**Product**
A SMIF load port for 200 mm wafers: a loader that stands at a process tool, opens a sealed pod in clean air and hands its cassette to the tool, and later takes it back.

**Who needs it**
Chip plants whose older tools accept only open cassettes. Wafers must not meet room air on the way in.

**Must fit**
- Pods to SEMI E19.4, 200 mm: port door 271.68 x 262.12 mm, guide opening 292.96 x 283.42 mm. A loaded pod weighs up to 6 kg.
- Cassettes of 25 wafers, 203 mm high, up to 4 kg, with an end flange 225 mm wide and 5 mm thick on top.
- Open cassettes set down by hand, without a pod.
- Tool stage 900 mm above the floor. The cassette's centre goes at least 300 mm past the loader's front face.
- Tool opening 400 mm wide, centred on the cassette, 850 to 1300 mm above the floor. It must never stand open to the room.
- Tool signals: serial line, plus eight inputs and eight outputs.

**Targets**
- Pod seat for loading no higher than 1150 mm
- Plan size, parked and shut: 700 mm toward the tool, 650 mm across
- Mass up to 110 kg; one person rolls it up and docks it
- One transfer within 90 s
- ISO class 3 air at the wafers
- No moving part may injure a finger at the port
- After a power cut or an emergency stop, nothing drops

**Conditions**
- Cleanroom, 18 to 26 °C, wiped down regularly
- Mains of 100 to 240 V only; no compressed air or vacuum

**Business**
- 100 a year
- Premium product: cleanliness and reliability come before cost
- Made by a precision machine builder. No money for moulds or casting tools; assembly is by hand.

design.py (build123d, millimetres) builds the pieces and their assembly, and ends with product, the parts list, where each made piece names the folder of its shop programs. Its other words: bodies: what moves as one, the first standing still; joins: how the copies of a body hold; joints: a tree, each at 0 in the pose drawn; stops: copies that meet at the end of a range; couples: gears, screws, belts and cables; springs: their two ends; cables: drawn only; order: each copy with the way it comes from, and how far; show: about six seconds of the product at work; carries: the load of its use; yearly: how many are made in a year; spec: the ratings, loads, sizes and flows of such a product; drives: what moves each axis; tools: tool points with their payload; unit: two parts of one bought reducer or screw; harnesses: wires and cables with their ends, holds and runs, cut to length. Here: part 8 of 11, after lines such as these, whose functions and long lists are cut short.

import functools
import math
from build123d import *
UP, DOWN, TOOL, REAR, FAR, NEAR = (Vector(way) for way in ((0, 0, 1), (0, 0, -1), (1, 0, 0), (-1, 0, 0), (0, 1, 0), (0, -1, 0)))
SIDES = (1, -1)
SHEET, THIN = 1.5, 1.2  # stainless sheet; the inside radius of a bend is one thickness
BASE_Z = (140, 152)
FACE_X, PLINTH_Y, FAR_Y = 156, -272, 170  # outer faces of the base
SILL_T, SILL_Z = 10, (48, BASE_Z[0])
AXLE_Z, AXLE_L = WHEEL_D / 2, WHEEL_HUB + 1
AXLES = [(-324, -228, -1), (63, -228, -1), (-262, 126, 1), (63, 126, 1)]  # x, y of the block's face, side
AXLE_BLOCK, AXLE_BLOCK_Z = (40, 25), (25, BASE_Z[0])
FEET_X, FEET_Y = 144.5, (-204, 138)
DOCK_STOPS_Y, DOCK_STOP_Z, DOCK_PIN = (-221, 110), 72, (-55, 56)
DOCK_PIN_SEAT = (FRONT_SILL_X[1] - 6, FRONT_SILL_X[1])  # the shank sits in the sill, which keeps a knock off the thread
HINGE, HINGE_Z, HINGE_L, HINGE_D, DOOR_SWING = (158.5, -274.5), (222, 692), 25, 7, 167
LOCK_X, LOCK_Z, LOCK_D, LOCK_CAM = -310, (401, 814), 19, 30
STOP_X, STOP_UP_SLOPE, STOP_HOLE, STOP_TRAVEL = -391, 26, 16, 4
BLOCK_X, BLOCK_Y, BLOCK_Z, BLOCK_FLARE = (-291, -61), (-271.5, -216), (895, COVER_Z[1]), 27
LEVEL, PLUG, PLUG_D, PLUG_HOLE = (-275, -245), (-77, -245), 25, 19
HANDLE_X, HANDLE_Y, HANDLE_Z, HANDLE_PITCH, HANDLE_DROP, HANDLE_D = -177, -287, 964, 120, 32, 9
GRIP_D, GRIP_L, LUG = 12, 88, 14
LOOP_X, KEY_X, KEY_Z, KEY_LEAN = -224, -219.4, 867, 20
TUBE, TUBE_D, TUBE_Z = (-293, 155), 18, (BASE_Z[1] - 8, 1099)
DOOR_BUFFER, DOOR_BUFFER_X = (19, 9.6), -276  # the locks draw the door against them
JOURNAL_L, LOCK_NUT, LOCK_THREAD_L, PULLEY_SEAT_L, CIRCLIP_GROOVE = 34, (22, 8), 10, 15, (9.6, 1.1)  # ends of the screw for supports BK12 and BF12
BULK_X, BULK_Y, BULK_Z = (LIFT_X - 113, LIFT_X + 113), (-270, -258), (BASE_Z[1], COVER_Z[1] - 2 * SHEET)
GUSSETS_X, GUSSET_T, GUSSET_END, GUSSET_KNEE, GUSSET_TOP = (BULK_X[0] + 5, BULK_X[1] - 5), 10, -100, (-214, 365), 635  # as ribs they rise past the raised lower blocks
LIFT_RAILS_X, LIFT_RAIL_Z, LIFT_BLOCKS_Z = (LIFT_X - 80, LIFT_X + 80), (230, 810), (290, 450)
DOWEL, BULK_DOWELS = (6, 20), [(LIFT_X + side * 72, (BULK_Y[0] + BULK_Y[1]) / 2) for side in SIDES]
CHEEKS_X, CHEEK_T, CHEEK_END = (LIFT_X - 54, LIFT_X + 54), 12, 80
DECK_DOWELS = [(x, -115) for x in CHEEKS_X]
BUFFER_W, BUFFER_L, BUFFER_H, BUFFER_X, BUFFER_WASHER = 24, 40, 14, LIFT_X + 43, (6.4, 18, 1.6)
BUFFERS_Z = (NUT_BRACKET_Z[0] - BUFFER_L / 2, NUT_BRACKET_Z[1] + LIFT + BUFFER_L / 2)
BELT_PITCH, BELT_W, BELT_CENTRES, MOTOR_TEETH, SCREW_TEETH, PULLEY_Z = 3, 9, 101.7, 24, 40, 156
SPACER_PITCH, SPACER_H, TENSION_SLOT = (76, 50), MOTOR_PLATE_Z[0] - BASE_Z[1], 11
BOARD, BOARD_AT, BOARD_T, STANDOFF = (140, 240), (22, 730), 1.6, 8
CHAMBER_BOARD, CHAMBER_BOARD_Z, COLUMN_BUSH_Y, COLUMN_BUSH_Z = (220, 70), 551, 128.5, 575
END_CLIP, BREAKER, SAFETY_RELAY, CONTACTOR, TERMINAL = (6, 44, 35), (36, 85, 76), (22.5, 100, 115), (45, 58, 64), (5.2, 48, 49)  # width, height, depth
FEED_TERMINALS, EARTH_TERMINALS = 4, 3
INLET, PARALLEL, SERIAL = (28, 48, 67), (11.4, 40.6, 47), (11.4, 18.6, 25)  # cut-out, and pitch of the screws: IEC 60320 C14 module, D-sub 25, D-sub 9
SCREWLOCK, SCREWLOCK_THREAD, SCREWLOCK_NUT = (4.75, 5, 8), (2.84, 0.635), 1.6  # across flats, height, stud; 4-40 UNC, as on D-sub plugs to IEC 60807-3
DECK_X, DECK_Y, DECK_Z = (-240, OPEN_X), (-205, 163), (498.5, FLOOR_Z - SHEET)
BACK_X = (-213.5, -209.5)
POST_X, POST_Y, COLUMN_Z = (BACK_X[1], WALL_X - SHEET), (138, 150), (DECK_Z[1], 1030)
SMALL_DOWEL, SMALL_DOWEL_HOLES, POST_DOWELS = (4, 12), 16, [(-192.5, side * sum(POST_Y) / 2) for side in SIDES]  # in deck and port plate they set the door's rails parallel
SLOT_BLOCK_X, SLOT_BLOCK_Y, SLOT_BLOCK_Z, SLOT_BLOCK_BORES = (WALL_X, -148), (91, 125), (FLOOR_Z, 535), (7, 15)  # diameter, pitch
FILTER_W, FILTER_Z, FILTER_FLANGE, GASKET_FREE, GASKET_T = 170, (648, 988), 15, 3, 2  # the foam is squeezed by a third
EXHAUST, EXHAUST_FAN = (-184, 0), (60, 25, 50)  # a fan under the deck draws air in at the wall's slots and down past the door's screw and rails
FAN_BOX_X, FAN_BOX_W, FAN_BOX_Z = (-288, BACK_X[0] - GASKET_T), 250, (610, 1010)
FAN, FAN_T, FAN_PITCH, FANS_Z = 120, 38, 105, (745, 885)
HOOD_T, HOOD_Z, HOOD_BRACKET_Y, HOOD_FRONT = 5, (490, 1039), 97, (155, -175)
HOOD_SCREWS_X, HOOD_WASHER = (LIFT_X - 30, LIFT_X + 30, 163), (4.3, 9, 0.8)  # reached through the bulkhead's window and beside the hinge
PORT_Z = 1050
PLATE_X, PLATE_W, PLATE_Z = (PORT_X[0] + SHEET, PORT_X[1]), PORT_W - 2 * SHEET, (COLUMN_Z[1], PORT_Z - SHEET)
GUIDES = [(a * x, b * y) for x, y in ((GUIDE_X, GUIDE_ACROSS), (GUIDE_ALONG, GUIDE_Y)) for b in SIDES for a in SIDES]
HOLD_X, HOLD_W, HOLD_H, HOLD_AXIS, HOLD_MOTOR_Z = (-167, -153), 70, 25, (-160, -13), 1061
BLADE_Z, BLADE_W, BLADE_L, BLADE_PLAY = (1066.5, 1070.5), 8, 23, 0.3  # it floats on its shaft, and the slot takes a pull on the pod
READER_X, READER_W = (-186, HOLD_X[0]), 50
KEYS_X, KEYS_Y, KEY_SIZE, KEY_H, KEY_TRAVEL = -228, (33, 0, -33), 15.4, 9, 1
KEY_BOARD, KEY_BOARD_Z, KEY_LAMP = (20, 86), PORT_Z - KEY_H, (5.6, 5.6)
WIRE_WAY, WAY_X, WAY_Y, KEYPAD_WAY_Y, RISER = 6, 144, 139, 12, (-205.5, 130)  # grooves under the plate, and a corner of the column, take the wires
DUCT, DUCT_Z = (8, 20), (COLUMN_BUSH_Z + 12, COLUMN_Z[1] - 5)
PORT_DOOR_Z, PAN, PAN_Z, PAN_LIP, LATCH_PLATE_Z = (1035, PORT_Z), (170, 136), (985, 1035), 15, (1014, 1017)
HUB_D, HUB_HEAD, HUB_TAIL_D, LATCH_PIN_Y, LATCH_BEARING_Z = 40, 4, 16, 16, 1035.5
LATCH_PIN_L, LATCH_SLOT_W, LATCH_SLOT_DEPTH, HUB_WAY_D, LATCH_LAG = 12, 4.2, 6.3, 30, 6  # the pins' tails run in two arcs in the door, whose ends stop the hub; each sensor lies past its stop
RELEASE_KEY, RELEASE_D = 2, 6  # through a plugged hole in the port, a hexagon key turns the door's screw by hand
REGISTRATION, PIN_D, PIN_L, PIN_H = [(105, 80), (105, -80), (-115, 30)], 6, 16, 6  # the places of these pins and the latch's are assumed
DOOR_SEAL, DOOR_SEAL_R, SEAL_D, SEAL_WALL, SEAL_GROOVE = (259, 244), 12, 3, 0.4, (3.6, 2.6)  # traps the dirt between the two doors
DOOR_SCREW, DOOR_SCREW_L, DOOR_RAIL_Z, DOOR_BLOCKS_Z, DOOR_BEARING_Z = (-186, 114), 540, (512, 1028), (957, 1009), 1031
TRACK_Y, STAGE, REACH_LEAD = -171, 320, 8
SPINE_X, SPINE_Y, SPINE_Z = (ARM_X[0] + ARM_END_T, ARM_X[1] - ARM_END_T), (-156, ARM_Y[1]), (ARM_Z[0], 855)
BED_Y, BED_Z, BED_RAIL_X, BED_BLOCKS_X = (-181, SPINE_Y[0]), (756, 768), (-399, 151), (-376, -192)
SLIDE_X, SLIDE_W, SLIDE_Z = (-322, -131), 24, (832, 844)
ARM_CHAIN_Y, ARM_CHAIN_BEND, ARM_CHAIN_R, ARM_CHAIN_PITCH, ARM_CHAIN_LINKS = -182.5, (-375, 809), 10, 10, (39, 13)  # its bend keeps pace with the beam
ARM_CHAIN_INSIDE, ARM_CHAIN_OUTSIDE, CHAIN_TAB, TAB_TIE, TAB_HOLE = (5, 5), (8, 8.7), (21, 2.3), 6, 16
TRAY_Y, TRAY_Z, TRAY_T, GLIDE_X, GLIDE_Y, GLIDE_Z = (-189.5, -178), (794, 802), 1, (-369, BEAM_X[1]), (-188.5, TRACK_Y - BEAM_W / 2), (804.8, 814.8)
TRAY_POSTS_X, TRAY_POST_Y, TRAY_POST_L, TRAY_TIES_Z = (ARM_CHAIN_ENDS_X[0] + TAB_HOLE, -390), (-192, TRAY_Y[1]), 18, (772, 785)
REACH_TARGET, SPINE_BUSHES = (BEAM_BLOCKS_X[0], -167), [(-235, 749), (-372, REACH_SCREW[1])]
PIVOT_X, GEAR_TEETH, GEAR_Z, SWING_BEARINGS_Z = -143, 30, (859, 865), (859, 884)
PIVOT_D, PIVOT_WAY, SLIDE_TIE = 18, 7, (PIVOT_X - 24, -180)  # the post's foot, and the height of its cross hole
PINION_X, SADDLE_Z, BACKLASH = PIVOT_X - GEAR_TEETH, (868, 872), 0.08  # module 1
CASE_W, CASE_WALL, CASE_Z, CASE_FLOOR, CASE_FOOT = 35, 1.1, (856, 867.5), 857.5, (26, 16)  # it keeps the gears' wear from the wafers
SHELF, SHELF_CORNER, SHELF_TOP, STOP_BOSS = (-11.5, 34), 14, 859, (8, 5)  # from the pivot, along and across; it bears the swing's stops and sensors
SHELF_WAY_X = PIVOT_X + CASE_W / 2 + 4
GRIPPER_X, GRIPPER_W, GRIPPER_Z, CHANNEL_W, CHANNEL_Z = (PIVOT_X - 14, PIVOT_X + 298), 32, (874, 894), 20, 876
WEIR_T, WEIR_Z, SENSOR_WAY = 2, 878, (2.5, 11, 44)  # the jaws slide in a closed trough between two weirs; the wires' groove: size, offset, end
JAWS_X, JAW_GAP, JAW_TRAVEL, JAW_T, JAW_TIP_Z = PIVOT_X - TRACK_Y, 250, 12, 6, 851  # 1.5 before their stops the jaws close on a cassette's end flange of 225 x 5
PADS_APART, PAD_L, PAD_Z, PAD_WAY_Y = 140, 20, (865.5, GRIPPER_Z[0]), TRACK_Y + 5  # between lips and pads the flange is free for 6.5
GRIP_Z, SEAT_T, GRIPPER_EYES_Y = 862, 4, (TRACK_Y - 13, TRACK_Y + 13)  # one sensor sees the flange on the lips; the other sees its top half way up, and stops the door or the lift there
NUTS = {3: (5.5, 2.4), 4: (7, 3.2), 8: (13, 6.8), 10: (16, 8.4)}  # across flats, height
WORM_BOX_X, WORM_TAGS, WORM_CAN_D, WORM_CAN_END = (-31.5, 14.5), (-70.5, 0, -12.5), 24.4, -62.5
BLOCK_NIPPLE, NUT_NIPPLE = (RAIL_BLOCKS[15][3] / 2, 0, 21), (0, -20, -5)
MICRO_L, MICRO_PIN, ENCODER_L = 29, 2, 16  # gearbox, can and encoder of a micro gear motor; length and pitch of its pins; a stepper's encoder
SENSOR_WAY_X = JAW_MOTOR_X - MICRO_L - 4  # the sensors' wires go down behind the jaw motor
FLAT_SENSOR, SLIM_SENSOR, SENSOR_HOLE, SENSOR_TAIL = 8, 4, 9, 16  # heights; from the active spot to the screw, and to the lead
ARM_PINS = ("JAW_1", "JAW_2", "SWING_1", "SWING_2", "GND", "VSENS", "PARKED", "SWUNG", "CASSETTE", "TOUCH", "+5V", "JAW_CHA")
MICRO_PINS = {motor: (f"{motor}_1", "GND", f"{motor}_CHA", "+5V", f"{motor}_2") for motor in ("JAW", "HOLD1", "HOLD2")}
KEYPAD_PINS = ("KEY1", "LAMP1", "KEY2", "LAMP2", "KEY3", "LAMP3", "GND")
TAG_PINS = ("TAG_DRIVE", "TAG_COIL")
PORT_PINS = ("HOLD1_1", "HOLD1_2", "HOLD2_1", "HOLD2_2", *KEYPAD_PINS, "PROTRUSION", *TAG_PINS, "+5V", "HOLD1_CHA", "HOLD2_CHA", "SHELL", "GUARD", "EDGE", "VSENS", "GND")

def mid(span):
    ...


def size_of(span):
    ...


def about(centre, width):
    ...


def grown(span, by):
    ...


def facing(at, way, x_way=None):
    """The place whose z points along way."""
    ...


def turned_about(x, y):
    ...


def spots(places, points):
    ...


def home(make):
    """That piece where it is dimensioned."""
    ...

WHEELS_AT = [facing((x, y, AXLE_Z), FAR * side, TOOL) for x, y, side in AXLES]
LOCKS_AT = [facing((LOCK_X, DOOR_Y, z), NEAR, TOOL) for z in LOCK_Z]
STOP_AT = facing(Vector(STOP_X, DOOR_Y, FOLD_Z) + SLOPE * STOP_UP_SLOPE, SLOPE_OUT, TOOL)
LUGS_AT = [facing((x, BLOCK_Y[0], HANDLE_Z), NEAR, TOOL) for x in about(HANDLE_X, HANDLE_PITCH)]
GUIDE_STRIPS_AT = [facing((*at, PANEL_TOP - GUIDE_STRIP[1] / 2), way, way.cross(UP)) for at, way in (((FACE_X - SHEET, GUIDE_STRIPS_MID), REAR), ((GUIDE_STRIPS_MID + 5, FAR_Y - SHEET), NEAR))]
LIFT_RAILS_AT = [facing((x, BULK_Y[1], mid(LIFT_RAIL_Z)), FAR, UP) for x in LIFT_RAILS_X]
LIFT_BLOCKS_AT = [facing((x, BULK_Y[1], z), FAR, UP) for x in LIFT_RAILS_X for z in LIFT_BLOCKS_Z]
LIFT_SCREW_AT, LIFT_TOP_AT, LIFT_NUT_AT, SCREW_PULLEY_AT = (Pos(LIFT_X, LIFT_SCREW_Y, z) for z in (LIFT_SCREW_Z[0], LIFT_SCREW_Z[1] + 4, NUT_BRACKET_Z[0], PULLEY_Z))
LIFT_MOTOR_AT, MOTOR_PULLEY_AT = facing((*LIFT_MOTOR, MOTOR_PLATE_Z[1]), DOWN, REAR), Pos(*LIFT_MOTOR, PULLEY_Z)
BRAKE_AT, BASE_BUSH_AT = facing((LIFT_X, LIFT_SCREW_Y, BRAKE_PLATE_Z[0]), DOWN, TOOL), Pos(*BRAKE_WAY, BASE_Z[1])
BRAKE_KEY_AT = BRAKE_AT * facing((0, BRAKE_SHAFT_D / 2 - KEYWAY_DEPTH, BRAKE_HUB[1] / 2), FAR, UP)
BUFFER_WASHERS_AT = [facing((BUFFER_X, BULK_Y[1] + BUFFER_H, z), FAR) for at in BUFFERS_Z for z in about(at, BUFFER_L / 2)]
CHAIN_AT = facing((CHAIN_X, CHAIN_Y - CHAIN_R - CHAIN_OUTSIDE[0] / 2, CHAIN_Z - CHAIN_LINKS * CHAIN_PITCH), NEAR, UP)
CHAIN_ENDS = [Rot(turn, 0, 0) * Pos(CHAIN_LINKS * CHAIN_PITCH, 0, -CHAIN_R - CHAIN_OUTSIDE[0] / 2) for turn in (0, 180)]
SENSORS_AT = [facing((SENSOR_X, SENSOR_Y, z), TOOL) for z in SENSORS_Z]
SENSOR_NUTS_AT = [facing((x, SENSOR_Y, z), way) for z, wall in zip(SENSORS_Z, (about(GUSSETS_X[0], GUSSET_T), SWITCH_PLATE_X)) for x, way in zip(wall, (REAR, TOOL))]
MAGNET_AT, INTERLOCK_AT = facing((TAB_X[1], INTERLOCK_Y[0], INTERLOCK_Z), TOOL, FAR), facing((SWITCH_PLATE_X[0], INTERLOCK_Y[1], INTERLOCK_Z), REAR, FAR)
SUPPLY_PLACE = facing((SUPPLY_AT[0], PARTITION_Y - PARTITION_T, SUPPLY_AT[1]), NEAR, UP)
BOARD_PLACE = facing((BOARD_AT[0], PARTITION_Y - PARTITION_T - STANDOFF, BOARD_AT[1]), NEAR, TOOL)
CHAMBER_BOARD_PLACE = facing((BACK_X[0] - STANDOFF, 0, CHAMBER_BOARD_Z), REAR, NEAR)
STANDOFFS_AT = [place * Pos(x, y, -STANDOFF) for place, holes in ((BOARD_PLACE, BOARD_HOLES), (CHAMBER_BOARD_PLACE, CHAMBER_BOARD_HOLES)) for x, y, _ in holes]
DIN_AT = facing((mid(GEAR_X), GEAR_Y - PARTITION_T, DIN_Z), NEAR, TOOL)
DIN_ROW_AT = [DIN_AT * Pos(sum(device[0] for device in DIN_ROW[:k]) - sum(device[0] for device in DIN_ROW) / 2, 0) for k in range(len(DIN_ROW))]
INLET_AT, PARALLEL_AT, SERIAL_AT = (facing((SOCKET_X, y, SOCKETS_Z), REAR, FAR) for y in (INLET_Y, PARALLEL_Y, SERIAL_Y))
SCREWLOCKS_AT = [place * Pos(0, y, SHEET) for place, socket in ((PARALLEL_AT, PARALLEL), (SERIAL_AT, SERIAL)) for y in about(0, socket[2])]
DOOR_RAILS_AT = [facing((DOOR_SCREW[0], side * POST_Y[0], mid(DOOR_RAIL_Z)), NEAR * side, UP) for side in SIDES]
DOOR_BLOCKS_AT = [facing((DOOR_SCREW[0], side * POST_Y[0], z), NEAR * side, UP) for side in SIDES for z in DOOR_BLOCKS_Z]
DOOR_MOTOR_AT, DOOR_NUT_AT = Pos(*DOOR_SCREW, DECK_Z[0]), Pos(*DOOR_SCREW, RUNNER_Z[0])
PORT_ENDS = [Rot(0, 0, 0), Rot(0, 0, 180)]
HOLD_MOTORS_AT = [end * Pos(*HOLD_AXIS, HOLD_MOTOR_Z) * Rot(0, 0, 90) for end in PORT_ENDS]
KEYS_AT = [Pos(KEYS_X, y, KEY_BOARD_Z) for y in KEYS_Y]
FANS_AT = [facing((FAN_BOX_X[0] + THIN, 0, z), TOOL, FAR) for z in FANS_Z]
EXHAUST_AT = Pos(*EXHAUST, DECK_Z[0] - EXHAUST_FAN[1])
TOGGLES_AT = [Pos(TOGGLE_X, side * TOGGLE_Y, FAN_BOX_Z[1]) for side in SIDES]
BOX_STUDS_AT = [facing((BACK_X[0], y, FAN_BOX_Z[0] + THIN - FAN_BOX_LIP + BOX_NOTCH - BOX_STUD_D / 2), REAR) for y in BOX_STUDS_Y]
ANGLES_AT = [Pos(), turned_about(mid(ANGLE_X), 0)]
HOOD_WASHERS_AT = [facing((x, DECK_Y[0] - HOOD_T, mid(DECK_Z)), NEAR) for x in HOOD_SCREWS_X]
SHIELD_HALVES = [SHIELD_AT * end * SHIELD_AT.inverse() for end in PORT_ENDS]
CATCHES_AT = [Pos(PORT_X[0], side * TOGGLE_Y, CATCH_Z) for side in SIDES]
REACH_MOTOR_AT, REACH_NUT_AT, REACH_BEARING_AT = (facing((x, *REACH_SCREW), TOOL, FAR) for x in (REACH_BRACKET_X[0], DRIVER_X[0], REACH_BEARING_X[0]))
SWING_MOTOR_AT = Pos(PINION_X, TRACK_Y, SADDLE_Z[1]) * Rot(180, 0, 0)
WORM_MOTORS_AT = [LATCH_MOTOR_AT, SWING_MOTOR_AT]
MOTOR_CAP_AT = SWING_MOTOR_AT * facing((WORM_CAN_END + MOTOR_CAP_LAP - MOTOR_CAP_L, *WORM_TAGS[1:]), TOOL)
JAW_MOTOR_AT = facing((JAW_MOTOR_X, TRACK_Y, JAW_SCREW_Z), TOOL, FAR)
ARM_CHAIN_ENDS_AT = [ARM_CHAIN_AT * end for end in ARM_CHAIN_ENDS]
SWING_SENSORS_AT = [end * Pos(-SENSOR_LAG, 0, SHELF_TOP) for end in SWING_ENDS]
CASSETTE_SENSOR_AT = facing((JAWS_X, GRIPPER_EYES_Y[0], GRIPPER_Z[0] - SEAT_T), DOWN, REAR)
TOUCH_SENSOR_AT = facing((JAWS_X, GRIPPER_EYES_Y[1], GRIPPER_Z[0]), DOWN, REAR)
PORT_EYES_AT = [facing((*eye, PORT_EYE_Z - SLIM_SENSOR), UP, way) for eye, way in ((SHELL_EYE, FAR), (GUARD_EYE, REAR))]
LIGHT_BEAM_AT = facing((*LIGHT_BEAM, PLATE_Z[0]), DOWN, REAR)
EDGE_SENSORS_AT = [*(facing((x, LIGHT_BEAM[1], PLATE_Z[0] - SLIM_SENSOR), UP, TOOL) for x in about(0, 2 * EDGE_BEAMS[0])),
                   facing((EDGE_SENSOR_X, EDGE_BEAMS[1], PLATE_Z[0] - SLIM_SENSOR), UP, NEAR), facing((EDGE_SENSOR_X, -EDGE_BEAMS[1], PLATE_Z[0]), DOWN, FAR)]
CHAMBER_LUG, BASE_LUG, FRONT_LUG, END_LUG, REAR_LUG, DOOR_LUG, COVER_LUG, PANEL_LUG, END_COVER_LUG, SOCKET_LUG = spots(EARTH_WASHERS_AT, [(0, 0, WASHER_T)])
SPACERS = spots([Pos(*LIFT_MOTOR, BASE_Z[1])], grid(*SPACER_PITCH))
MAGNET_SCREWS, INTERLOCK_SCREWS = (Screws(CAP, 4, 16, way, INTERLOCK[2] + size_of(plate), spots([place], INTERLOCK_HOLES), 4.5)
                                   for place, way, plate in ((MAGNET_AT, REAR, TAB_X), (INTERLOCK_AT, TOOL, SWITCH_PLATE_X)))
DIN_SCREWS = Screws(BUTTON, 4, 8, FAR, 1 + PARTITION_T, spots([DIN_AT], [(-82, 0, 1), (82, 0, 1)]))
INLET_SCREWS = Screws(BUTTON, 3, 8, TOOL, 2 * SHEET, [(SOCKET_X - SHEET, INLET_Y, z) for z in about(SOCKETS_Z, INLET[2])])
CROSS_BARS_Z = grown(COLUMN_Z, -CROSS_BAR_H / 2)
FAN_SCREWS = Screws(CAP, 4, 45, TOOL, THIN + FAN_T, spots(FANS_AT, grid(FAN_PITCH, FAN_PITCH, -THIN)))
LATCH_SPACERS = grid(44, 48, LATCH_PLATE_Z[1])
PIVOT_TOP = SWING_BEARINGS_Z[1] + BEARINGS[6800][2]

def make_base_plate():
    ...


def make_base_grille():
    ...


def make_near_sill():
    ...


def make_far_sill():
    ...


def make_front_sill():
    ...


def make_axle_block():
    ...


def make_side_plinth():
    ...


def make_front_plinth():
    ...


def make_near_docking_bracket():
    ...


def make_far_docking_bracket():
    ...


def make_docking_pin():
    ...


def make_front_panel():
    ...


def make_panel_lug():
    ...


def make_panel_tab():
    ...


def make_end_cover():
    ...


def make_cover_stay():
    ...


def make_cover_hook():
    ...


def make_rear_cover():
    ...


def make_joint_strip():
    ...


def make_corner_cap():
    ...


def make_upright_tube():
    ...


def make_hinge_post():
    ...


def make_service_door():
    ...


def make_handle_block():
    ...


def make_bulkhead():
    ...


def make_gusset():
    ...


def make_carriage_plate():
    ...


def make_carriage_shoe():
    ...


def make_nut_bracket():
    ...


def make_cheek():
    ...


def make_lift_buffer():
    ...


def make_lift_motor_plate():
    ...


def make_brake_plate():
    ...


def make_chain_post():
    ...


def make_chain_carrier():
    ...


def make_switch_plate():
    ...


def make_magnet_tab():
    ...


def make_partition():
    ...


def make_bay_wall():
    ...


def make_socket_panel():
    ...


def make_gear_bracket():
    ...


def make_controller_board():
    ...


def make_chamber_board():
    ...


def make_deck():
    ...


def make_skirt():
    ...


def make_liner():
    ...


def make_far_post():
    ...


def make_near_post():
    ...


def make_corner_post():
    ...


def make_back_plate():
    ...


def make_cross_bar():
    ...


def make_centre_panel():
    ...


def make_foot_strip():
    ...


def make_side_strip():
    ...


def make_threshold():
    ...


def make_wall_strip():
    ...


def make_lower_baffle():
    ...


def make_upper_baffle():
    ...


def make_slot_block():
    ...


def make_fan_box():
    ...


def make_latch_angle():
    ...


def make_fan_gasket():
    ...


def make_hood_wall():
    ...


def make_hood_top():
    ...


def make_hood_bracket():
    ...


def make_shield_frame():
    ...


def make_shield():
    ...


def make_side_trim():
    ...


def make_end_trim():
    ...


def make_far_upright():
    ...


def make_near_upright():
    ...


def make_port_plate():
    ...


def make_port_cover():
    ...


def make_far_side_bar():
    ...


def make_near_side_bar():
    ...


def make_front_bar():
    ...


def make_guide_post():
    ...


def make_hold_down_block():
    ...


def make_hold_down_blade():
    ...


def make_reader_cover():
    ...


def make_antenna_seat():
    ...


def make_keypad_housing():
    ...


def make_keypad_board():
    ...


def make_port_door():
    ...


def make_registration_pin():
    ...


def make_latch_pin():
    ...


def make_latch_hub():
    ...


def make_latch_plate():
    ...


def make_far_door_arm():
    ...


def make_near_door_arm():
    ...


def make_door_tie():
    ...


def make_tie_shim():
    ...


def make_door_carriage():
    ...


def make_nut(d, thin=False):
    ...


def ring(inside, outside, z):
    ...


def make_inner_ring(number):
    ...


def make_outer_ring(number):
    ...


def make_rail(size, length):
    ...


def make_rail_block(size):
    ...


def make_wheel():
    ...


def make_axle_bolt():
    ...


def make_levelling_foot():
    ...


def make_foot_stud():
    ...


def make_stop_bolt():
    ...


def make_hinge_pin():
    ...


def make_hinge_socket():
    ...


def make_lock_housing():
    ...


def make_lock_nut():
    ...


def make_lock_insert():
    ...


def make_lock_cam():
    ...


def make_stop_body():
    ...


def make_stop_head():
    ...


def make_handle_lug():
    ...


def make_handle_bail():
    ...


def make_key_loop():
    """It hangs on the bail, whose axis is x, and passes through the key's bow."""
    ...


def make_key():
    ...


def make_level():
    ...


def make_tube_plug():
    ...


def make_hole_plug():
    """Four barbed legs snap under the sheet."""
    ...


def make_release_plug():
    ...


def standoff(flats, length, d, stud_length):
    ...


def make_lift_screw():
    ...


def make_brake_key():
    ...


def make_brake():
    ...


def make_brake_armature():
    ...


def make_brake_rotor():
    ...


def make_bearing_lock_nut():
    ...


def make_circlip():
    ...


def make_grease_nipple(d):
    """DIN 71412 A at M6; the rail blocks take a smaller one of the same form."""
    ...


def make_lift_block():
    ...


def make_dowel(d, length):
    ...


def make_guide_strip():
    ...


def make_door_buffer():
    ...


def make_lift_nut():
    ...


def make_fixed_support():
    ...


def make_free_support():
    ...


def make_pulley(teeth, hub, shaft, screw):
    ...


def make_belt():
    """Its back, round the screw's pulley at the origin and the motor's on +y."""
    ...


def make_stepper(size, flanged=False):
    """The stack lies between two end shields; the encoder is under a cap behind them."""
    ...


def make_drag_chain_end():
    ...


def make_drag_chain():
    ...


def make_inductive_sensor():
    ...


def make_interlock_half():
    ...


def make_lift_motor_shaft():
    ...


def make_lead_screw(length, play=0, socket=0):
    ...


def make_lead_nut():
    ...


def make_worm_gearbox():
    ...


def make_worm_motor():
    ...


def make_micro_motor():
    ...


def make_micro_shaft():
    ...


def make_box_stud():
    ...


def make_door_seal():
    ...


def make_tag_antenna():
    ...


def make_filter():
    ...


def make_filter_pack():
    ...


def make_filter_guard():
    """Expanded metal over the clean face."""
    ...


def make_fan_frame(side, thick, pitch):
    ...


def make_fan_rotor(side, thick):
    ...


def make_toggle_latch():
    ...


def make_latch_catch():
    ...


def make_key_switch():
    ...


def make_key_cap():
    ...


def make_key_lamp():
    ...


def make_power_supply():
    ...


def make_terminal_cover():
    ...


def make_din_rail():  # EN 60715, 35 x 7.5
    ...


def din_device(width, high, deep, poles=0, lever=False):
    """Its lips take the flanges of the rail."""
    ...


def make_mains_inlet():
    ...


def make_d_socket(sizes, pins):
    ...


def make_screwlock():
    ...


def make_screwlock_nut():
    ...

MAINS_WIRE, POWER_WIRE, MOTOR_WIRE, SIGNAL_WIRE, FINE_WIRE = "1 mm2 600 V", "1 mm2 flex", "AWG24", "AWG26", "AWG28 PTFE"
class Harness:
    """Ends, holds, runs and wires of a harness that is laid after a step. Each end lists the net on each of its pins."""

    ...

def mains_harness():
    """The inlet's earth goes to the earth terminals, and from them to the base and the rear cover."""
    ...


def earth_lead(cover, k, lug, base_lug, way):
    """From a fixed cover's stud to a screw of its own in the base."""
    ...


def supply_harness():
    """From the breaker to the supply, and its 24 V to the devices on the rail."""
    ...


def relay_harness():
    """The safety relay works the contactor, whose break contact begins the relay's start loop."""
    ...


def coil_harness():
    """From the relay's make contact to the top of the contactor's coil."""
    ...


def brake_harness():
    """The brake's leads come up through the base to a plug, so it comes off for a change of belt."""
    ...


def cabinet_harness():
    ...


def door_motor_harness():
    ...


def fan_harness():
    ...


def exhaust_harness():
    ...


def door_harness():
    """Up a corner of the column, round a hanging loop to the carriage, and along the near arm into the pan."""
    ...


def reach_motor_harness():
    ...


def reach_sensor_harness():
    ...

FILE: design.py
def arm_harness():
    """Under the bed to the chain, and as a flat ribbon through it to the slide; then up the pivot into the gripper."""
    h, (bush_x, bush_z), top, side = Harness("Arm", "Bed rail-1"), SPINE_BUSHES[0], SLIDE_Z[1], TRACK_Y - SLIDE_W / 2
    front, on_tab, lane, (way, offset, way_end) = TRAY_POSTS_X[0] + TRAY_POST_L / 2 + 2, CHAIN_TAB[1] + 0.3, SHELF_WAY_X, SENSOR_WAY
    h.ties("spine", "Arm spine-1", FAR, UP, 5, (-255, SPINE_Y[1], 722))
    bed = h.ties("bed", "Arm bed-1", DOWN, TOOL, 5, *[(x, SPINE_Y[0] - 6.5, BED_Z[0]) for x in range(bush_x + 30, 31, 55)])
    h.split("jacket", "Arm bed-1", h.place(bed[-1]) + TOOL * 15, TOOL, ARM_PINS)
    h.then("@spine")
    h.plug("board", "Chamber", 6, ARM_PINS, fitted_in_place=True)
    h.ties("column", "Back plate-1", REAR, UP, 5, (BACK_X[0], -POST_Y[0], 635))
    h.then("@gear case")
    h.tapes("shelf", "Gear case-1", FAR, (lane, TRACK_Y, SHELF_TOP + 1.2))
    for k, (net, place) in enumerate(zip(("PARKED", "SWUNG"), SWING_SENSORS_AT), 6):
        h.sensor(net, f"End sensor-{k}", place)
    h.then("Presence sensor-2")
    in_groove = [(x, TRACK_Y + offset, GRIPPER_Z[0] + way - 0.9) for x in (SENSOR_WAY_X + 8, PIVOT_X + way_end - 8)]
    under = h.tapes("under", "Gripper body-1", TOOL, *in_groove, (JAWS_X - 104, GRIPPER_EYES_Y[1], GRIPPER_Z[0] - 0.9), by="glue")
    middle = h.tapes("middle", "Gripper body-1", TOOL, *[(JAWS_X - x, PAD_WAY_Y, GRIPPER_Z[0] - 0.9) for x in (84, 52)], by="glue")
    h.fork("eyes", (JAWS_X - 38, TRACK_Y + 3, GRIPPER_Z[0] - 2), TOOL)
    h.sensor("CASSETTE", "Presence sensor-2", CASSETTE_SENSOR_AT, SLIM_SENSOR)
    h.sensor("TOUCH", "Presence sensor-3", TOUCH_SENSOR_AT, SLIM_SENSOR)
    h.then("@swing drive")
    post = [h.hold(f"post{k}", (front, TRAY_POST_Y[0] + 3, z), UP, tie="Tray post-1") for k, z in enumerate(TRAY_TIES_Z)]
    for name, split, bracket, place in zip(("fixed", "moving"), ("low", "high"), ("Arm chain-1", "Arm chain end-1"), ARM_CHAIN_ENDS_AT):
        h.hold(name, (place * Pos(TAB_TIE, 0, on_tab)).position, REAR, tie=bracket, row=list(FAR))
        h.split(split, bracket, (place * Pos(CHAIN_TAB[0], 0, on_tab)).position, TOOL, ARM_PINS)
    h.tapes("saddle", "Motor saddle-1", UP, (PINION_X - 35, side - 1.8, top + 2))
    h.ties("foot", "Slide bar-1", NEAR, TOOL, 3, (*SLIDE_TIE, mid(SLIDE_Z)))
    h.hold("root", (PIVOT_X + 13, TRACK_Y, GRIPPER_Z[1] + 1.4), TOOL, tie="Gripper lid-1", after="Gripper lid-1")
    h.end("swing", "Worm motor tags-2", "solder", (SWING_MOTOR_AT * Pos(*WORM_TAGS)).position, REAR, ARM_PINS[2:4], FAR, pitch=16)
    h.end("jaws", "Jaw motor-1", "solder", (JAW_MOTOR_AT * Pos(0, 0.3, -MICRO_L - MICRO_PIN / 2)).position, UP, MICRO_PINS["JAW"], FAR, pitch=MICRO_PIN)
    up_the_post = (PIVOT_X, TRACK_Y - PIVOT_D / 2, top + PIVOT_WAY), (PIVOT_X, TRACK_Y, top + 2 * PIVOT_WAY), (PIVOT_X, TRACK_Y, PIVOT_TOP)
    h.run("board", 140, (-245, -105, 596), "column0", 98, "spine0", 76, (bush_x, mid(SPINE_Y), bush_z), *bed, "jacket")
    h.sleeve("jacket", 54, *post, 24, (front + 2, TRAY_Y[0] + 3, ARM_CHAIN_BEND[1] - ARM_CHAIN_R - 2), "low")
    h.run("low", "fixed")
    h.run("fixed", round(sum(ARM_CHAIN_LINKS) * ARM_CHAIN_PITCH + 2 * TAB_TIE + math.pi * (ARM_CHAIN_R + ARM_CHAIN_OUTSIDE[0] / 2 - on_tab), 1), "moving", chain=True)
    h.run("moving", "high")
    h.sleeve("high", 36, "saddle0", 50, "foot0")
    h.run("foot0", 95, *up_the_post, "root", 11, "jaws")
    h.sleeve("saddle0", 115, (-255, -187, 862), *[tuple(at) for at in spots([MOTOR_CAP_AT], [(0, 0, -8), (0, 0, 1)])], "swing")
    h.run("root", 40, (SENSOR_WAY_X, TRACK_Y, GRIPPER_Z[0] + 4), (SENSOR_WAY_X, TRACK_Y + offset / 2, GRIPPER_Z[0] + way / 2), *under, 23, *middle, "eyes")
    h.branches("eyes", CASSETTE=28, TOUCH=24)
    h.run("foot0", 70, (PIVOT_X + 14, side - 2, top + 4), (lane, side - 0.5, CASE_FLOOR), "shelf0")
    h.run("shelf0", 32, (lane, TRACK_Y + 18, SHELF_TOP + 3), (lane + 5, TRACK_Y + 22, SHELF_TOP + 4), "PARKED")
    h.run("shelf0", 36, "SWUNG")
    h.cable("12x0.08 cable", "board", "jacket", 0.3)
    h.cable("ribbon 12-way 0.4 pitch", "low", "high", 0.3)
    h.link("jacket", "low", FINE_WIRE, 0.3)
    h.loop("GND", FINE_WIRE, 0.05, "jaws", "CASSETTE", "TOUCH")
    h.loop("VSENS", FINE_WIRE, 0.05, "CASSETTE", "TOUCH")
    for end in ("swing", "jaws", "PARKED", "SWUNG", "CASSETTE", "TOUCH"):
        h.link("high", end, FINE_WIRE, 0.3)
    return h


def port_harness():
    """In the grooves of the port plate; its tail is threaded down the duct in the far corner of the column."""
    h, (x, y), z = Harness("Port", "Protrusion sensor-1"), RISER, PLATE_Z[0] + WIRE_WAY - 2.5

    def glued(name, along, *points):
        return h.tapes(name, "Port plate-1", along, *[(*at, z) for at in points], by="glue")

    top, key = glued("top", TOOL, (x + 14, y), (-WAY_X - 14, y)), glued("key", REAR, (-WAY_X - 14, KEYPAD_WAY_Y), (-195, KEYPAD_WAY_Y))
    rear, front = glued("rear", NEAR, (-WAY_X, 104), (-WAY_X, 30)), glued("front", NEAR, *[(WAY_X, at) for at in (122, 80, 30, -15, -80)])
    far = glued("far", TOOL, *[(at, WAY_Y) for at in (-120, -85, -5, 65)])
    edges = ("EDGE1", "EDGE2", "EDGE3", "EDGE")  # each feeds the next while it sees its reflector
    for k, (feed, net, place) in enumerate(zip(("VSENS", *edges), edges, EDGE_SENSORS_AT), 1):
        h.sensor(net, f"Edge sensor-{k}", place, SLIM_SENSOR, feed)
    for k, (net, place) in enumerate(zip(("SHELL", "GUARD"), PORT_EYES_AT), 4):
        h.sensor(net, f"Presence sensor-{k}", place, SLIM_SENSOR)
    h.sensor("PROTRUSION", "Protrusion sensor-1", LIGHT_BEAM_AT, SLIM_SENSOR)
    h.end("antenna", "Tag antenna-1", "lead", (mid(READER_X), KEYPAD_WAY_Y, PORT_Z), DOWN, TAG_PINS)
    h.then("@port")
    h.plug("board", "Chamber", 10, PORT_PINS, fitted_in_place=True)
    for name, at in zip(("low", "high"), grown(DUCT_Z, -10)):
        h.split(name, "Wire duct-1", (x, y, at), UP, PORT_PINS)
    h.then("@hold down 2")
    for k, place in enumerate(HOLD_MOTORS_AT, 1):
        tags = (place * Pos(0, 0, -MICRO_L - MICRO_PIN / 2)).position
        h.end(f"motor{k}", f"Hold down motor-{k}", "solder", tags, TOOL * SIDES[k - 1], MICRO_PINS[f"HOLD{k}"], FAR, pitch=MICRO_PIN)
    h.then("@keypad")
    h.plug("keypad", "Keypad", 1, KEYPAD_PINS, fitted_in_place=True)
    behind = BACK_X[0] - 34
    h.run("board", 114, (behind, 87, COLUMN_BUSH_Z + 4), (behind, COLUMN_BUSH_Y - 1, COLUMN_BUSH_Z), (x, COLUMN_BUSH_Y, COLUMN_BUSH_Z), "low", dressed=True)
    h.run("low", "high", **{"in": "Wire duct-1"})
    h.run("high", 31, (x, y, z), top[0], dressed=True)
    h.run(*top, 33, *rear, 29, *key, 45, "keypad")
    h.run(rear[-1], 55, (-WAY_X, -6, z), "motor1")
    h.run(top[-1], 40, *far, (WAY_X - 2, WAY_Y - 2, z), *front)
    for hold, length, name in ((far[1], 36, "EDGE1"), (far[2], 38, "GUARD"), (far[3], 33, "PROTRUSION"), (front[0], 39, "EDGE2"), (front[1], 45, "EDGE3"),
                               (front[2], 28, "motor2"), (front[3], 36, "SHELL"), (front[4], 36, "EDGE")):
        h.run(hold, length, name)
    h.run(key[0], 33, "antenna")
    h.cable("22x0.05 cable", "low", "high", 0.2)
    h.link("low", "board", FINE_WIRE, 0.2)
    for start, end in zip(edges, edges[1:]):
        h.link(start, end, FINE_WIRE, 0.05, start)
    h.loop("VSENS", FINE_WIRE, 0.1, "EDGE1", "GUARD", "PROTRUSION", "SHELL")
    h.loop("GND", FINE_WIRE, 0.1, "EDGE1", "GUARD", "PROTRUSION", "EDGE2", "EDGE3", "motor2", "SHELL", "EDGE")
    for name in ("keypad", *edges, "motor1", "motor2", "PROTRUSION", "SHELL", "GUARD", "antenna"):
        h.link("high", name, FINE_WIRE, 0.2)
    return h


HARNESSES = [mains_harness(), supply_harness(), relay_harness(), coil_harness(), brake_harness(), cabinet_harness(), door_motor_harness(), fan_harness(), exhaust_harness(),
             door_harness(), reach_motor_harness(), reach_sensor_harness(), arm_harness(), port_harness(),
             earth_lead("Front panel", 3, PANEL_LUG, FRONT_LUG, TOOL), earth_lead("End cover", 4, END_COVER_LUG, END_LUG, REAR), earth_lead("Sockets", 5, SOCKET_LUG, REAR_LUG, REAR)]


if __name__ == "__main__":
    assembly = Compound(children=[
        home(make_base_plate),  # Base plate-1
        home(make_base_grille),  # Base grille-1
        home(make_near_sill),  # Near sill-1
        home(make_far_sill),  # Far sill-1
        home(make_front_sill),  # Front sill-1
        *[Pos(x - AXLES[0][0], y - AXLES[0][1] - (side > 0) * AXLE_BLOCK[1]) * home(make_axle_block) for x, y, side in AXLES],  # Axle block
        *[place * Pos(0, 0, AXLE_L / 2) * make_wheel() for place in WHEELS_AT],  # Wheel
        *[place * make_axle_bolt() for place in WHEELS_AT],  # Axle bolt
        *[Pos(FEET_X, y) * make_levelling_foot() for y in FEET_Y],  # Levelling foot
        *[Pos(FEET_X, y) * make_foot_stud() for y in FEET_Y],  # Foot stud
        *[Pos(FEET_X, y, SILL_Z[0] - NUTS[10][1]) * make_nut(10) for y in FEET_Y],  # Foot nut
        home(make_side_plinth),  # Side plinth-1

        home(make_front_plinth),  # Front plinth-1
        home(make_near_docking_bracket),  # Near docking bracket-1
        home(make_far_docking_bracket),  # Far docking bracket-1
        facing((DOCK_PIN_SEAT[0], *DOCK_PIN), TOOL) * make_docking_pin(),  # Docking pin-1
        *[facing((FACE_X + 10, y, DOCK_STOP_Z), TOOL) * make_stop_bolt() for y in DOCK_STOPS_Y],  # Docking bolt
        *[facing((FACE_X, y, DOCK_STOP_Z), TOOL) * make_nut(8) for y in DOCK_STOPS_Y],  # Docking nut
        home(make_front_panel),  # Front panel-1
        home(make_panel_lug),  # Panel lug-1
        home(make_panel_tab),  # Panel tab-1
        *[place * make_guide_strip() for place in GUIDE_STRIPS_AT],  # Guide strip
        home(make_end_cover),  # End cover-1
        home(make_rear_cover),  # Rear cover-1
        home(make_joint_strip),  # Joint strip-1
        home(make_cover_stay),  # Cover stay-1
        home(make_cover_hook),  # Cover hook-1
        home(make_corner_cap),  # Corner cap-1
        Pos(*TUBE, TUBE_Z[0]) * make_upright_tube(),  # Upright tube-1
        Pos(*TUBE, TUBE_Z[1]) * make_tube_plug(),  # Tube plug-1
        home(make_hinge_post),  # Hinge post-1
        *[Pos(*HINGE, z) * make_hinge_pin() for z in HINGE_Z],  # Hinge pin
        *[Pos(*HINGE, z) * make_hinge_socket() for z in HINGE_Z],  # Hinge socket
        home(make_service_door),  # Service door-1
        *[place * make_lock_housing() for place in LOCKS_AT],  # Lock housing
        *[place * make_lock_nut() for place in LOCKS_AT],  # Lock nut
        *[place * make_lock_insert() for place in LOCKS_AT],  # Lock insert
        *[place * make_lock_cam() for place in LOCKS_AT],  # Lock cam
        STOP_AT * make_stop_body(),  # Emergency stop-1
        STOP_AT * make_stop_head(),  # Emergency stop head-1
        STOP_AT * ring(STOP_HOLE, 20, (-SHEET - 4, -SHEET)),  # Emergency stop nut-1
        home(make_handle_block),  # Handle block-1
        Pos(*LEVEL, BLOCK_Z[1]) * make_level(),  # Round level-1
        Pos(*PLUG, BLOCK_Z[1]) * make_hole_plug(),  # Hole plug-1
        *[place * make_handle_lug() for place in LUGS_AT],  # Handle lug
        *[facing((x - LUG / 2, HANDLE_Y, HANDLE_Z), TOOL) * make_dowel(3, LUG) for x in about(HANDLE_X, HANDLE_PITCH)],  # Handle pin
        Pos(HANDLE_X, HANDLE_Y, HANDLE_Z) * make_handle_bail(),  # Handle bail-1
        facing((HANDLE_X, HANDLE_Y, HANDLE_Z - HANDLE_DROP), TOOL) * ring(HANDLE_D, GRIP_D, about(0, GRIP_L)),  # Handle grip-1
        Pos(LOOP_X, HANDLE_Y, HANDLE_Z - HANDLE_DROP) * make_key_loop(),  # Key loop-1
        Pos(KEY_X, HANDLE_Y, KEY_Z) * Rot(0, KEY_LEAN, 0) * make_key(),  # Key-1

        home(make_bulkhead),  # Bulkhead-1
        *[Pos(x - GUSSETS_X[0], 0) * home(make_gusset) for x in GUSSETS_X],  # Gusset
        *[place * make_rail(15, size_of(LIFT_RAIL_Z)) for place in LIFT_RAILS_AT],  # Lift rail
        *[place * make_lift_block() for place in LIFT_BLOCKS_AT],  # Lift block
        *[place * facing(BLOCK_NIPPLE, TOOL) * make_grease_nipple(4) for place in LIFT_BLOCKS_AT],  # Block nipple
        LIFT_NUT_AT * facing(NUT_NIPPLE, NEAR) * make_grease_nipple(6),  # Nut nipple-1
        LIFT_SCREW_AT * Pos(0, 0, -JOURNAL_L - LOCK_NUT[1]) * make_bearing_lock_nut(),  # Bearing lock nut-1
        *[place * make_circlip() for place in (LIFT_TOP_AT * Pos(0, 0, 4.1), Pos(PIVOT_X, TRACK_Y, PIVOT_TOP + 0.2))],  # Circlip
        *[Pos(x, y, z - DOWEL[1] / 2) * make_dowel(*DOWEL) for z, row in ((BASE_Z[1], BULK_DOWELS), (DECK_Z[0] - 1, DECK_DOWELS)) for x, y in row],  # Dowel
        *[facing((DOOR_BUFFER_X, BULK_Y[0], z), NEAR) * make_door_buffer() for z in LOCK_Z],  # Door buffer
        LIFT_SCREW_AT * make_lift_screw(),  # Lift screw-1
        LIFT_NUT_AT * make_lift_nut(),  # Lift nut-1
        LIFT_SCREW_AT * make_fixed_support(),  # Fixed support-1
        LIFT_SCREW_AT * ring(12, 19.8, (-JOURNAL_L, 0)),  # Fixed support ring-1
        LIFT_TOP_AT * make_free_support(),  # Free support-1
        LIFT_TOP_AT * Pos(0, 0, -4) * make_inner_ring(6000),  # Support bearing inner-1
        LIFT_TOP_AT * Pos(0, 0, -4) * make_outer_ring(6000),  # Support bearing outer-1
        SCREW_PULLEY_AT * make_pulley(SCREW_TEETH, 28, 10, 5),  # Screw pulley-1
        MOTOR_PULLEY_AT * make_pulley(MOTOR_TEETH, 16, 8, 4),  # Motor pulley-1
        SCREW_PULLEY_AT * make_belt(),  # Lift belt-1
        BRAKE_AT * make_brake_plate(),  # Brake plate-1
        BRAKE_AT * make_brake(),  # Lift brake-1
        BRAKE_AT * make_brake_armature(),  # Brake armature-1
        BRAKE_AT * make_brake_rotor(),  # Brake rotor-1
        BRAKE_KEY_AT * make_brake_key(),  # Brake key-1
        LIFT_MOTOR_AT * make_stepper(23, flanged=True),  # Lift motor-1
        LIFT_MOTOR_AT * make_lift_motor_shaft(),  # Lift motor shaft-1
        home(make_lift_motor_plate),  # Lift motor plate-1
        *[Pos(spot) * ring(5.3, 12, (0, SPACER_H)) for spot in SPACERS],  # Motor spacer
        *[Pos(0, 0, z - BUFFERS_Z[0]) * home(make_lift_buffer) for z in BUFFERS_Z],  # Lift buffer
        *[place * ring(*BUFFER_WASHER[:2], (0, BUFFER_WASHER[2])) for place in BUFFER_WASHERS_AT],  # Buffer washer
        home(make_nut_bracket),  # Nut bracket-1
        *[Pos(x - LIFT_RAILS_X[0], 0) * home(make_carriage_shoe) for x in LIFT_RAILS_X],  # Carriage shoe
        home(make_carriage_plate),  # Carriage plate-1
        *[Pos(x - CHEEKS_X[0], 0) * home(make_cheek) for x in CHEEKS_X],  # Cheek
        home(make_chain_post),  # Chain post-1
        home(make_chain_carrier),  # Chain carrier-1
        CHAIN_AT * make_drag_chain(),  # Drag chain-1
        CHAIN_AT * CHAIN_ENDS[1] * make_drag_chain_end(),  # Drag chain end-1
        home(make_switch_plate),  # Switch plate-1
        *[place * make_inductive_sensor() for place in SENSORS_AT],  # Lift sensor
        *[place * make_nut(8, thin=True) for place in SENSOR_NUTS_AT],  # Sensor nut
        INTERLOCK_AT * make_interlock_half(),  # Door interlock-1
        MAGNET_AT * make_interlock_half(),  # Interlock magnet-1
        home(make_magnet_tab),  # Magnet tab-1

        home(make_partition),  # Partition-1
        SUPPLY_PLACE * make_power_supply(),  # Power supply-1
        SUPPLY_PLACE * make_terminal_cover(),  # Terminal cover-1
        home(make_bay_wall),  # Bay wall-1
        home(make_socket_panel),  # Socket panel-1
        *[place * standoff(5.5, STANDOFF, 3, 3) for place in STANDOFFS_AT],  # Board standoff
        BOARD_PLACE * make_controller_board(),  # Controller board-1
        CHAMBER_BOARD_PLACE * make_chamber_board(),  # Chamber board-1
        home(make_gear_bracket),  # Gear bracket-1
        DIN_AT * make_din_rail(),  # DIN rail-1
        *[place * din_device(*END_CLIP) for place in (DIN_ROW_AT[0], DIN_ROW_AT[-1])],  # Rail end clip
        DIN_ROW_AT[1] * din_device(*BREAKER, 2, lever=True),  # Circuit breaker-1
        DIN_ROW_AT[2] * din_device(*SAFETY_RELAY, 4),  # Safety relay-1
        DIN_ROW_AT[3] * din_device(*CONTACTOR, 5),  # Contactor-1
        *[place * din_device(*TERMINAL, 1) for place in DIN_ROW_AT[4:4 + FEED_TERMINALS]],  # Terminal
        *[place * din_device(*TERMINAL, 1) for place in DIN_ROW_AT[4 + FEED_TERMINALS:-1]],  # Earth terminal
        INLET_AT * make_mains_inlet(),  # Mains inlet-1
        PARALLEL_AT * make_d_socket(PARALLEL, 25),  # Parallel socket-1
        SERIAL_AT * make_d_socket(SERIAL, 9),  # Serial socket-1
        *[place * make_nut(3) for place in INLET_SCREWS.far_side],  # Socket nut
        *[place * make_screwlock() for place in SCREWLOCKS_AT],  # Screwlock
        *[place * Pos(0, 0, -2 * SHEET - SCREWLOCK_NUT) * make_screwlock_nut() for place in SCREWLOCKS_AT],  # Screwlock nut
        *[place * make_nut(4) for pattern in (INTERLOCK_SCREWS, MAGNET_SCREWS, DIN_SCREWS, FAN_SCREWS) for place in pattern.far_side],  # Mounting nut

        home(make_deck),  # Deck-1
        home(make_skirt),  # Skirt-1
        home(make_liner),  # Liner-1
        home(make_far_post),  # Far post-1
        home(make_near_post),  # Near post-1
        *[Pos(x, y, z - SMALL_DOWEL[1] / 2) * make_dowel(*SMALL_DOWEL) for z in COLUMN_Z for x, y in POST_DOWELS],  # Post dowel
        home(make_corner_post),  # Corner post-1
        home(make_back_plate),  # Back plate-1
        *[Pos(0, 0, z - CROSS_BARS_Z[0]) * home(make_cross_bar) for z in CROSS_BARS_Z],  # Cross bar
        home(make_centre_panel),  # Centre panel-1
        home(make_foot_strip),  # Foot strip-1
        home(make_threshold),  # Threshold-1
        home(make_side_strip),  # Side strip-1
        home(make_lower_baffle),  # Lower baffle-1
        home(make_upper_baffle),  # Upper baffle-1
        home(make_wall_strip),  # Wall strip-1
        Pos(0, 0, 2 * mid(COLUMN_Z)) * Rot(180, 0, 0) * home(make_wall_strip),  # Wall strip-2
        *[Pos(0, y) * home(make_slot_block) for y in (0, -2 * mid(SLOT_BLOCK_Y))],  # Slot block
        home(make_fan_gasket),  # Fan gasket-1
        Pos(FAN_BOX_X[1], 0, mid(FILTER_Z)) * make_filter(),  # Filter-1
        Pos(FAN_BOX_X[1], 0, mid(FILTER_Z)) * make_filter_pack(),  # Filter pack-1
        Pos(FAN_BOX_X[1], 0, mid(FILTER_Z)) * make_filter_guard(),  # Filter guard-1
        home(make_fan_box),  # Fan box-1
        *[place * make_box_stud() for place in BOX_STUDS_AT],  # Fan box stud
        *[place * make_fan_frame(FAN, FAN_T, FAN_PITCH) for place in FANS_AT],  # Fan
        *[place * make_fan_rotor(FAN, FAN_T) for place in FANS_AT],  # Fan rotor
        EXHAUST_AT * make_fan_frame(*EXHAUST_FAN),  # Exhaust fan-1
        EXHAUST_AT * make_fan_rotor(*EXHAUST_FAN[:2]),  # Exhaust fan rotor-1
        *[place * make_toggle_latch() for place in TOGGLES_AT],  # Toggle latch
        *[place * home(make_latch_angle) for place in ANGLES_AT],  # Latch angle
        *[place * make_latch_catch() for place in CATCHES_AT],  # Latch catch
        home(make_hood_wall),  # Hood wall-1
        home(make_hood_top),  # Hood top-1
        *[place * ring(*HOOD_WASHER[:2], (0, HOOD_WASHER[2])) for place in HOOD_WASHERS_AT],  # Hood washer
        *[Pos(0, y) * home(make_hood_bracket) for y in (0, -2 * HOOD_BRACKET_Y)],  # Hood bracket
        home(make_shield_frame),  # Shield frame-1
        home(make_shield),  # Shield-1
        home(make_far_upright),  # Far upright-1
        home(make_near_upright),  # Near upright-1
        *[half * home(make_side_trim) for half in SHIELD_HALVES],  # Side trim
        *[half * home(make_end_trim) for half in SHIELD_HALVES],  # End trim

        home(make_port_plate),  # Port plate-1
        home(make_port_cover),  # Port cover-1
        home(make_far_side_bar),  # Far side bar-1
        home(make_near_side_bar),  # Near side bar-1
        home(make_front_bar),  # Front bar-1
        *[Pos(x, y, PORT_Z) * make_guide_post() for x, y in GUIDES],  # Guide post
        *[end * home(make_hold_down_block) for end in PORT_ENDS],  # Hold down block
        *[place * Pos(0, 0, BLADE_Z[0] - HOLD_MOTOR_Z) * make_hold_down_blade() for place in HOLD_MOTORS_AT],  # Hold down blade
        *[place * make_micro_motor() for place in HOLD_MOTORS_AT],  # Hold down motor
        *[place * make_micro_shaft() for place in HOLD_MOTORS_AT],  # Hold down shaft
        home(make_reader_cover),  # Reader cover-1
        Pos(*DOOR_SCREW, PORT_Z) * make_release_plug(),  # Release plug-1
        home(make_antenna_seat),  # Antenna seat-1
        Pos(mid(READER_X), 0, PORT_Z) * make_tag_antenna(),  # Tag antenna-1
        home(make_keypad_housing),  # Keypad housing-1
        Pos(KEYS_X, 0, KEY_BOARD_Z - BOARD_T) * make_keypad_board(),  # Keypad board-1
        *[place * make_key_switch() for place in KEYS_AT],  # Key switch
        *[place * make_key_cap() for place in KEYS_AT],  # Key cap
        KEYS_AT[0] * Pos(*KEY_LAMP) * make_key_lamp(),  # Green lamp-1
        KEYS_AT[1] * Pos(*KEY_LAMP) * make_key_lamp(),  # Yellow lamp-1
        KEYS_AT[2] * Pos(*KEY_LAMP) * make_key_lamp(),  # Red lamp-1

        *[place * make_rail(12, size_of(DOOR_RAIL_Z)) for place in DOOR_RAILS_AT],  # Door rail
        *[place * make_rail_block(12) for place in DOOR_BLOCKS_AT],  # Door block
        DOOR_MOTOR_AT * make_stepper(17),  # Door motor-1
        DOOR_MOTOR_AT * make_lead_screw(DOOR_SCREW_L, socket=RELEASE_KEY),  # Door screw-1
        DOOR_NUT_AT * make_lead_nut(),  # Door nut-1
        *[place * make_inner_ring(625) for place in (Pos(*DOOR_SCREW, DOOR_BEARING_Z), REACH_BEARING_AT)],  # Screw bearing inner
        *[place * make_outer_ring(625) for place in (Pos(*DOOR_SCREW, DOOR_BEARING_Z), REACH_BEARING_AT)],  # Screw bearing outer
        home(make_door_carriage),  # Door carriage-1
        turned_about(DOOR_SCREW[0], 0) * home(make_door_carriage),  # Door carriage-2
        home(make_far_door_arm),  # Far door arm-1
        home(make_near_door_arm),  # Near door arm-1
        home(make_port_door),  # Port door-1
        Pos(0, 0, PORT_Z - SEAL_GROOVE[1] + SEAL_D / 2) * make_door_seal(),  # Door seal-1
        *[Pos(x, y, PORT_Z + PIN_H - PIN_L) * make_registration_pin() for x, y in REGISTRATION],  # Registration pin
        Pos(0, 0, LATCH_BEARING_Z) * make_inner_ring(6805),  # Latch bearing inner-1
        Pos(0, 0, LATCH_BEARING_Z) * make_outer_ring(6805),  # Latch bearing outer-1
        Pos(0, 0, LATCH_BEARING_Z) * make_latch_hub(),  # Latch hub-1
        *[Pos(0, side * LATCH_PIN_Y, PORT_Z + PIN_H - LATCH_PIN_L) * make_latch_pin() for side in SIDES],  # Latch pin
        home(make_latch_plate),  # Latch plate-1
        *[Pos(spot) * ring(3.2, 6, (0, PORT_DOOR_Z[0] - LATCH_PLATE_Z[1])) for spot in LATCH_SPACERS],  # Latch spacer
        home(make_door_tie),  # Door tie-1
        home(make_tie_shim),  # Tie shim-1
        *[place * make_worm_gearbox() for place in WORM_MOTORS_AT],  # Worm gearbox
        *[place * make_worm_motor() for place in WORM_MOTORS_AT],  # Worm motor
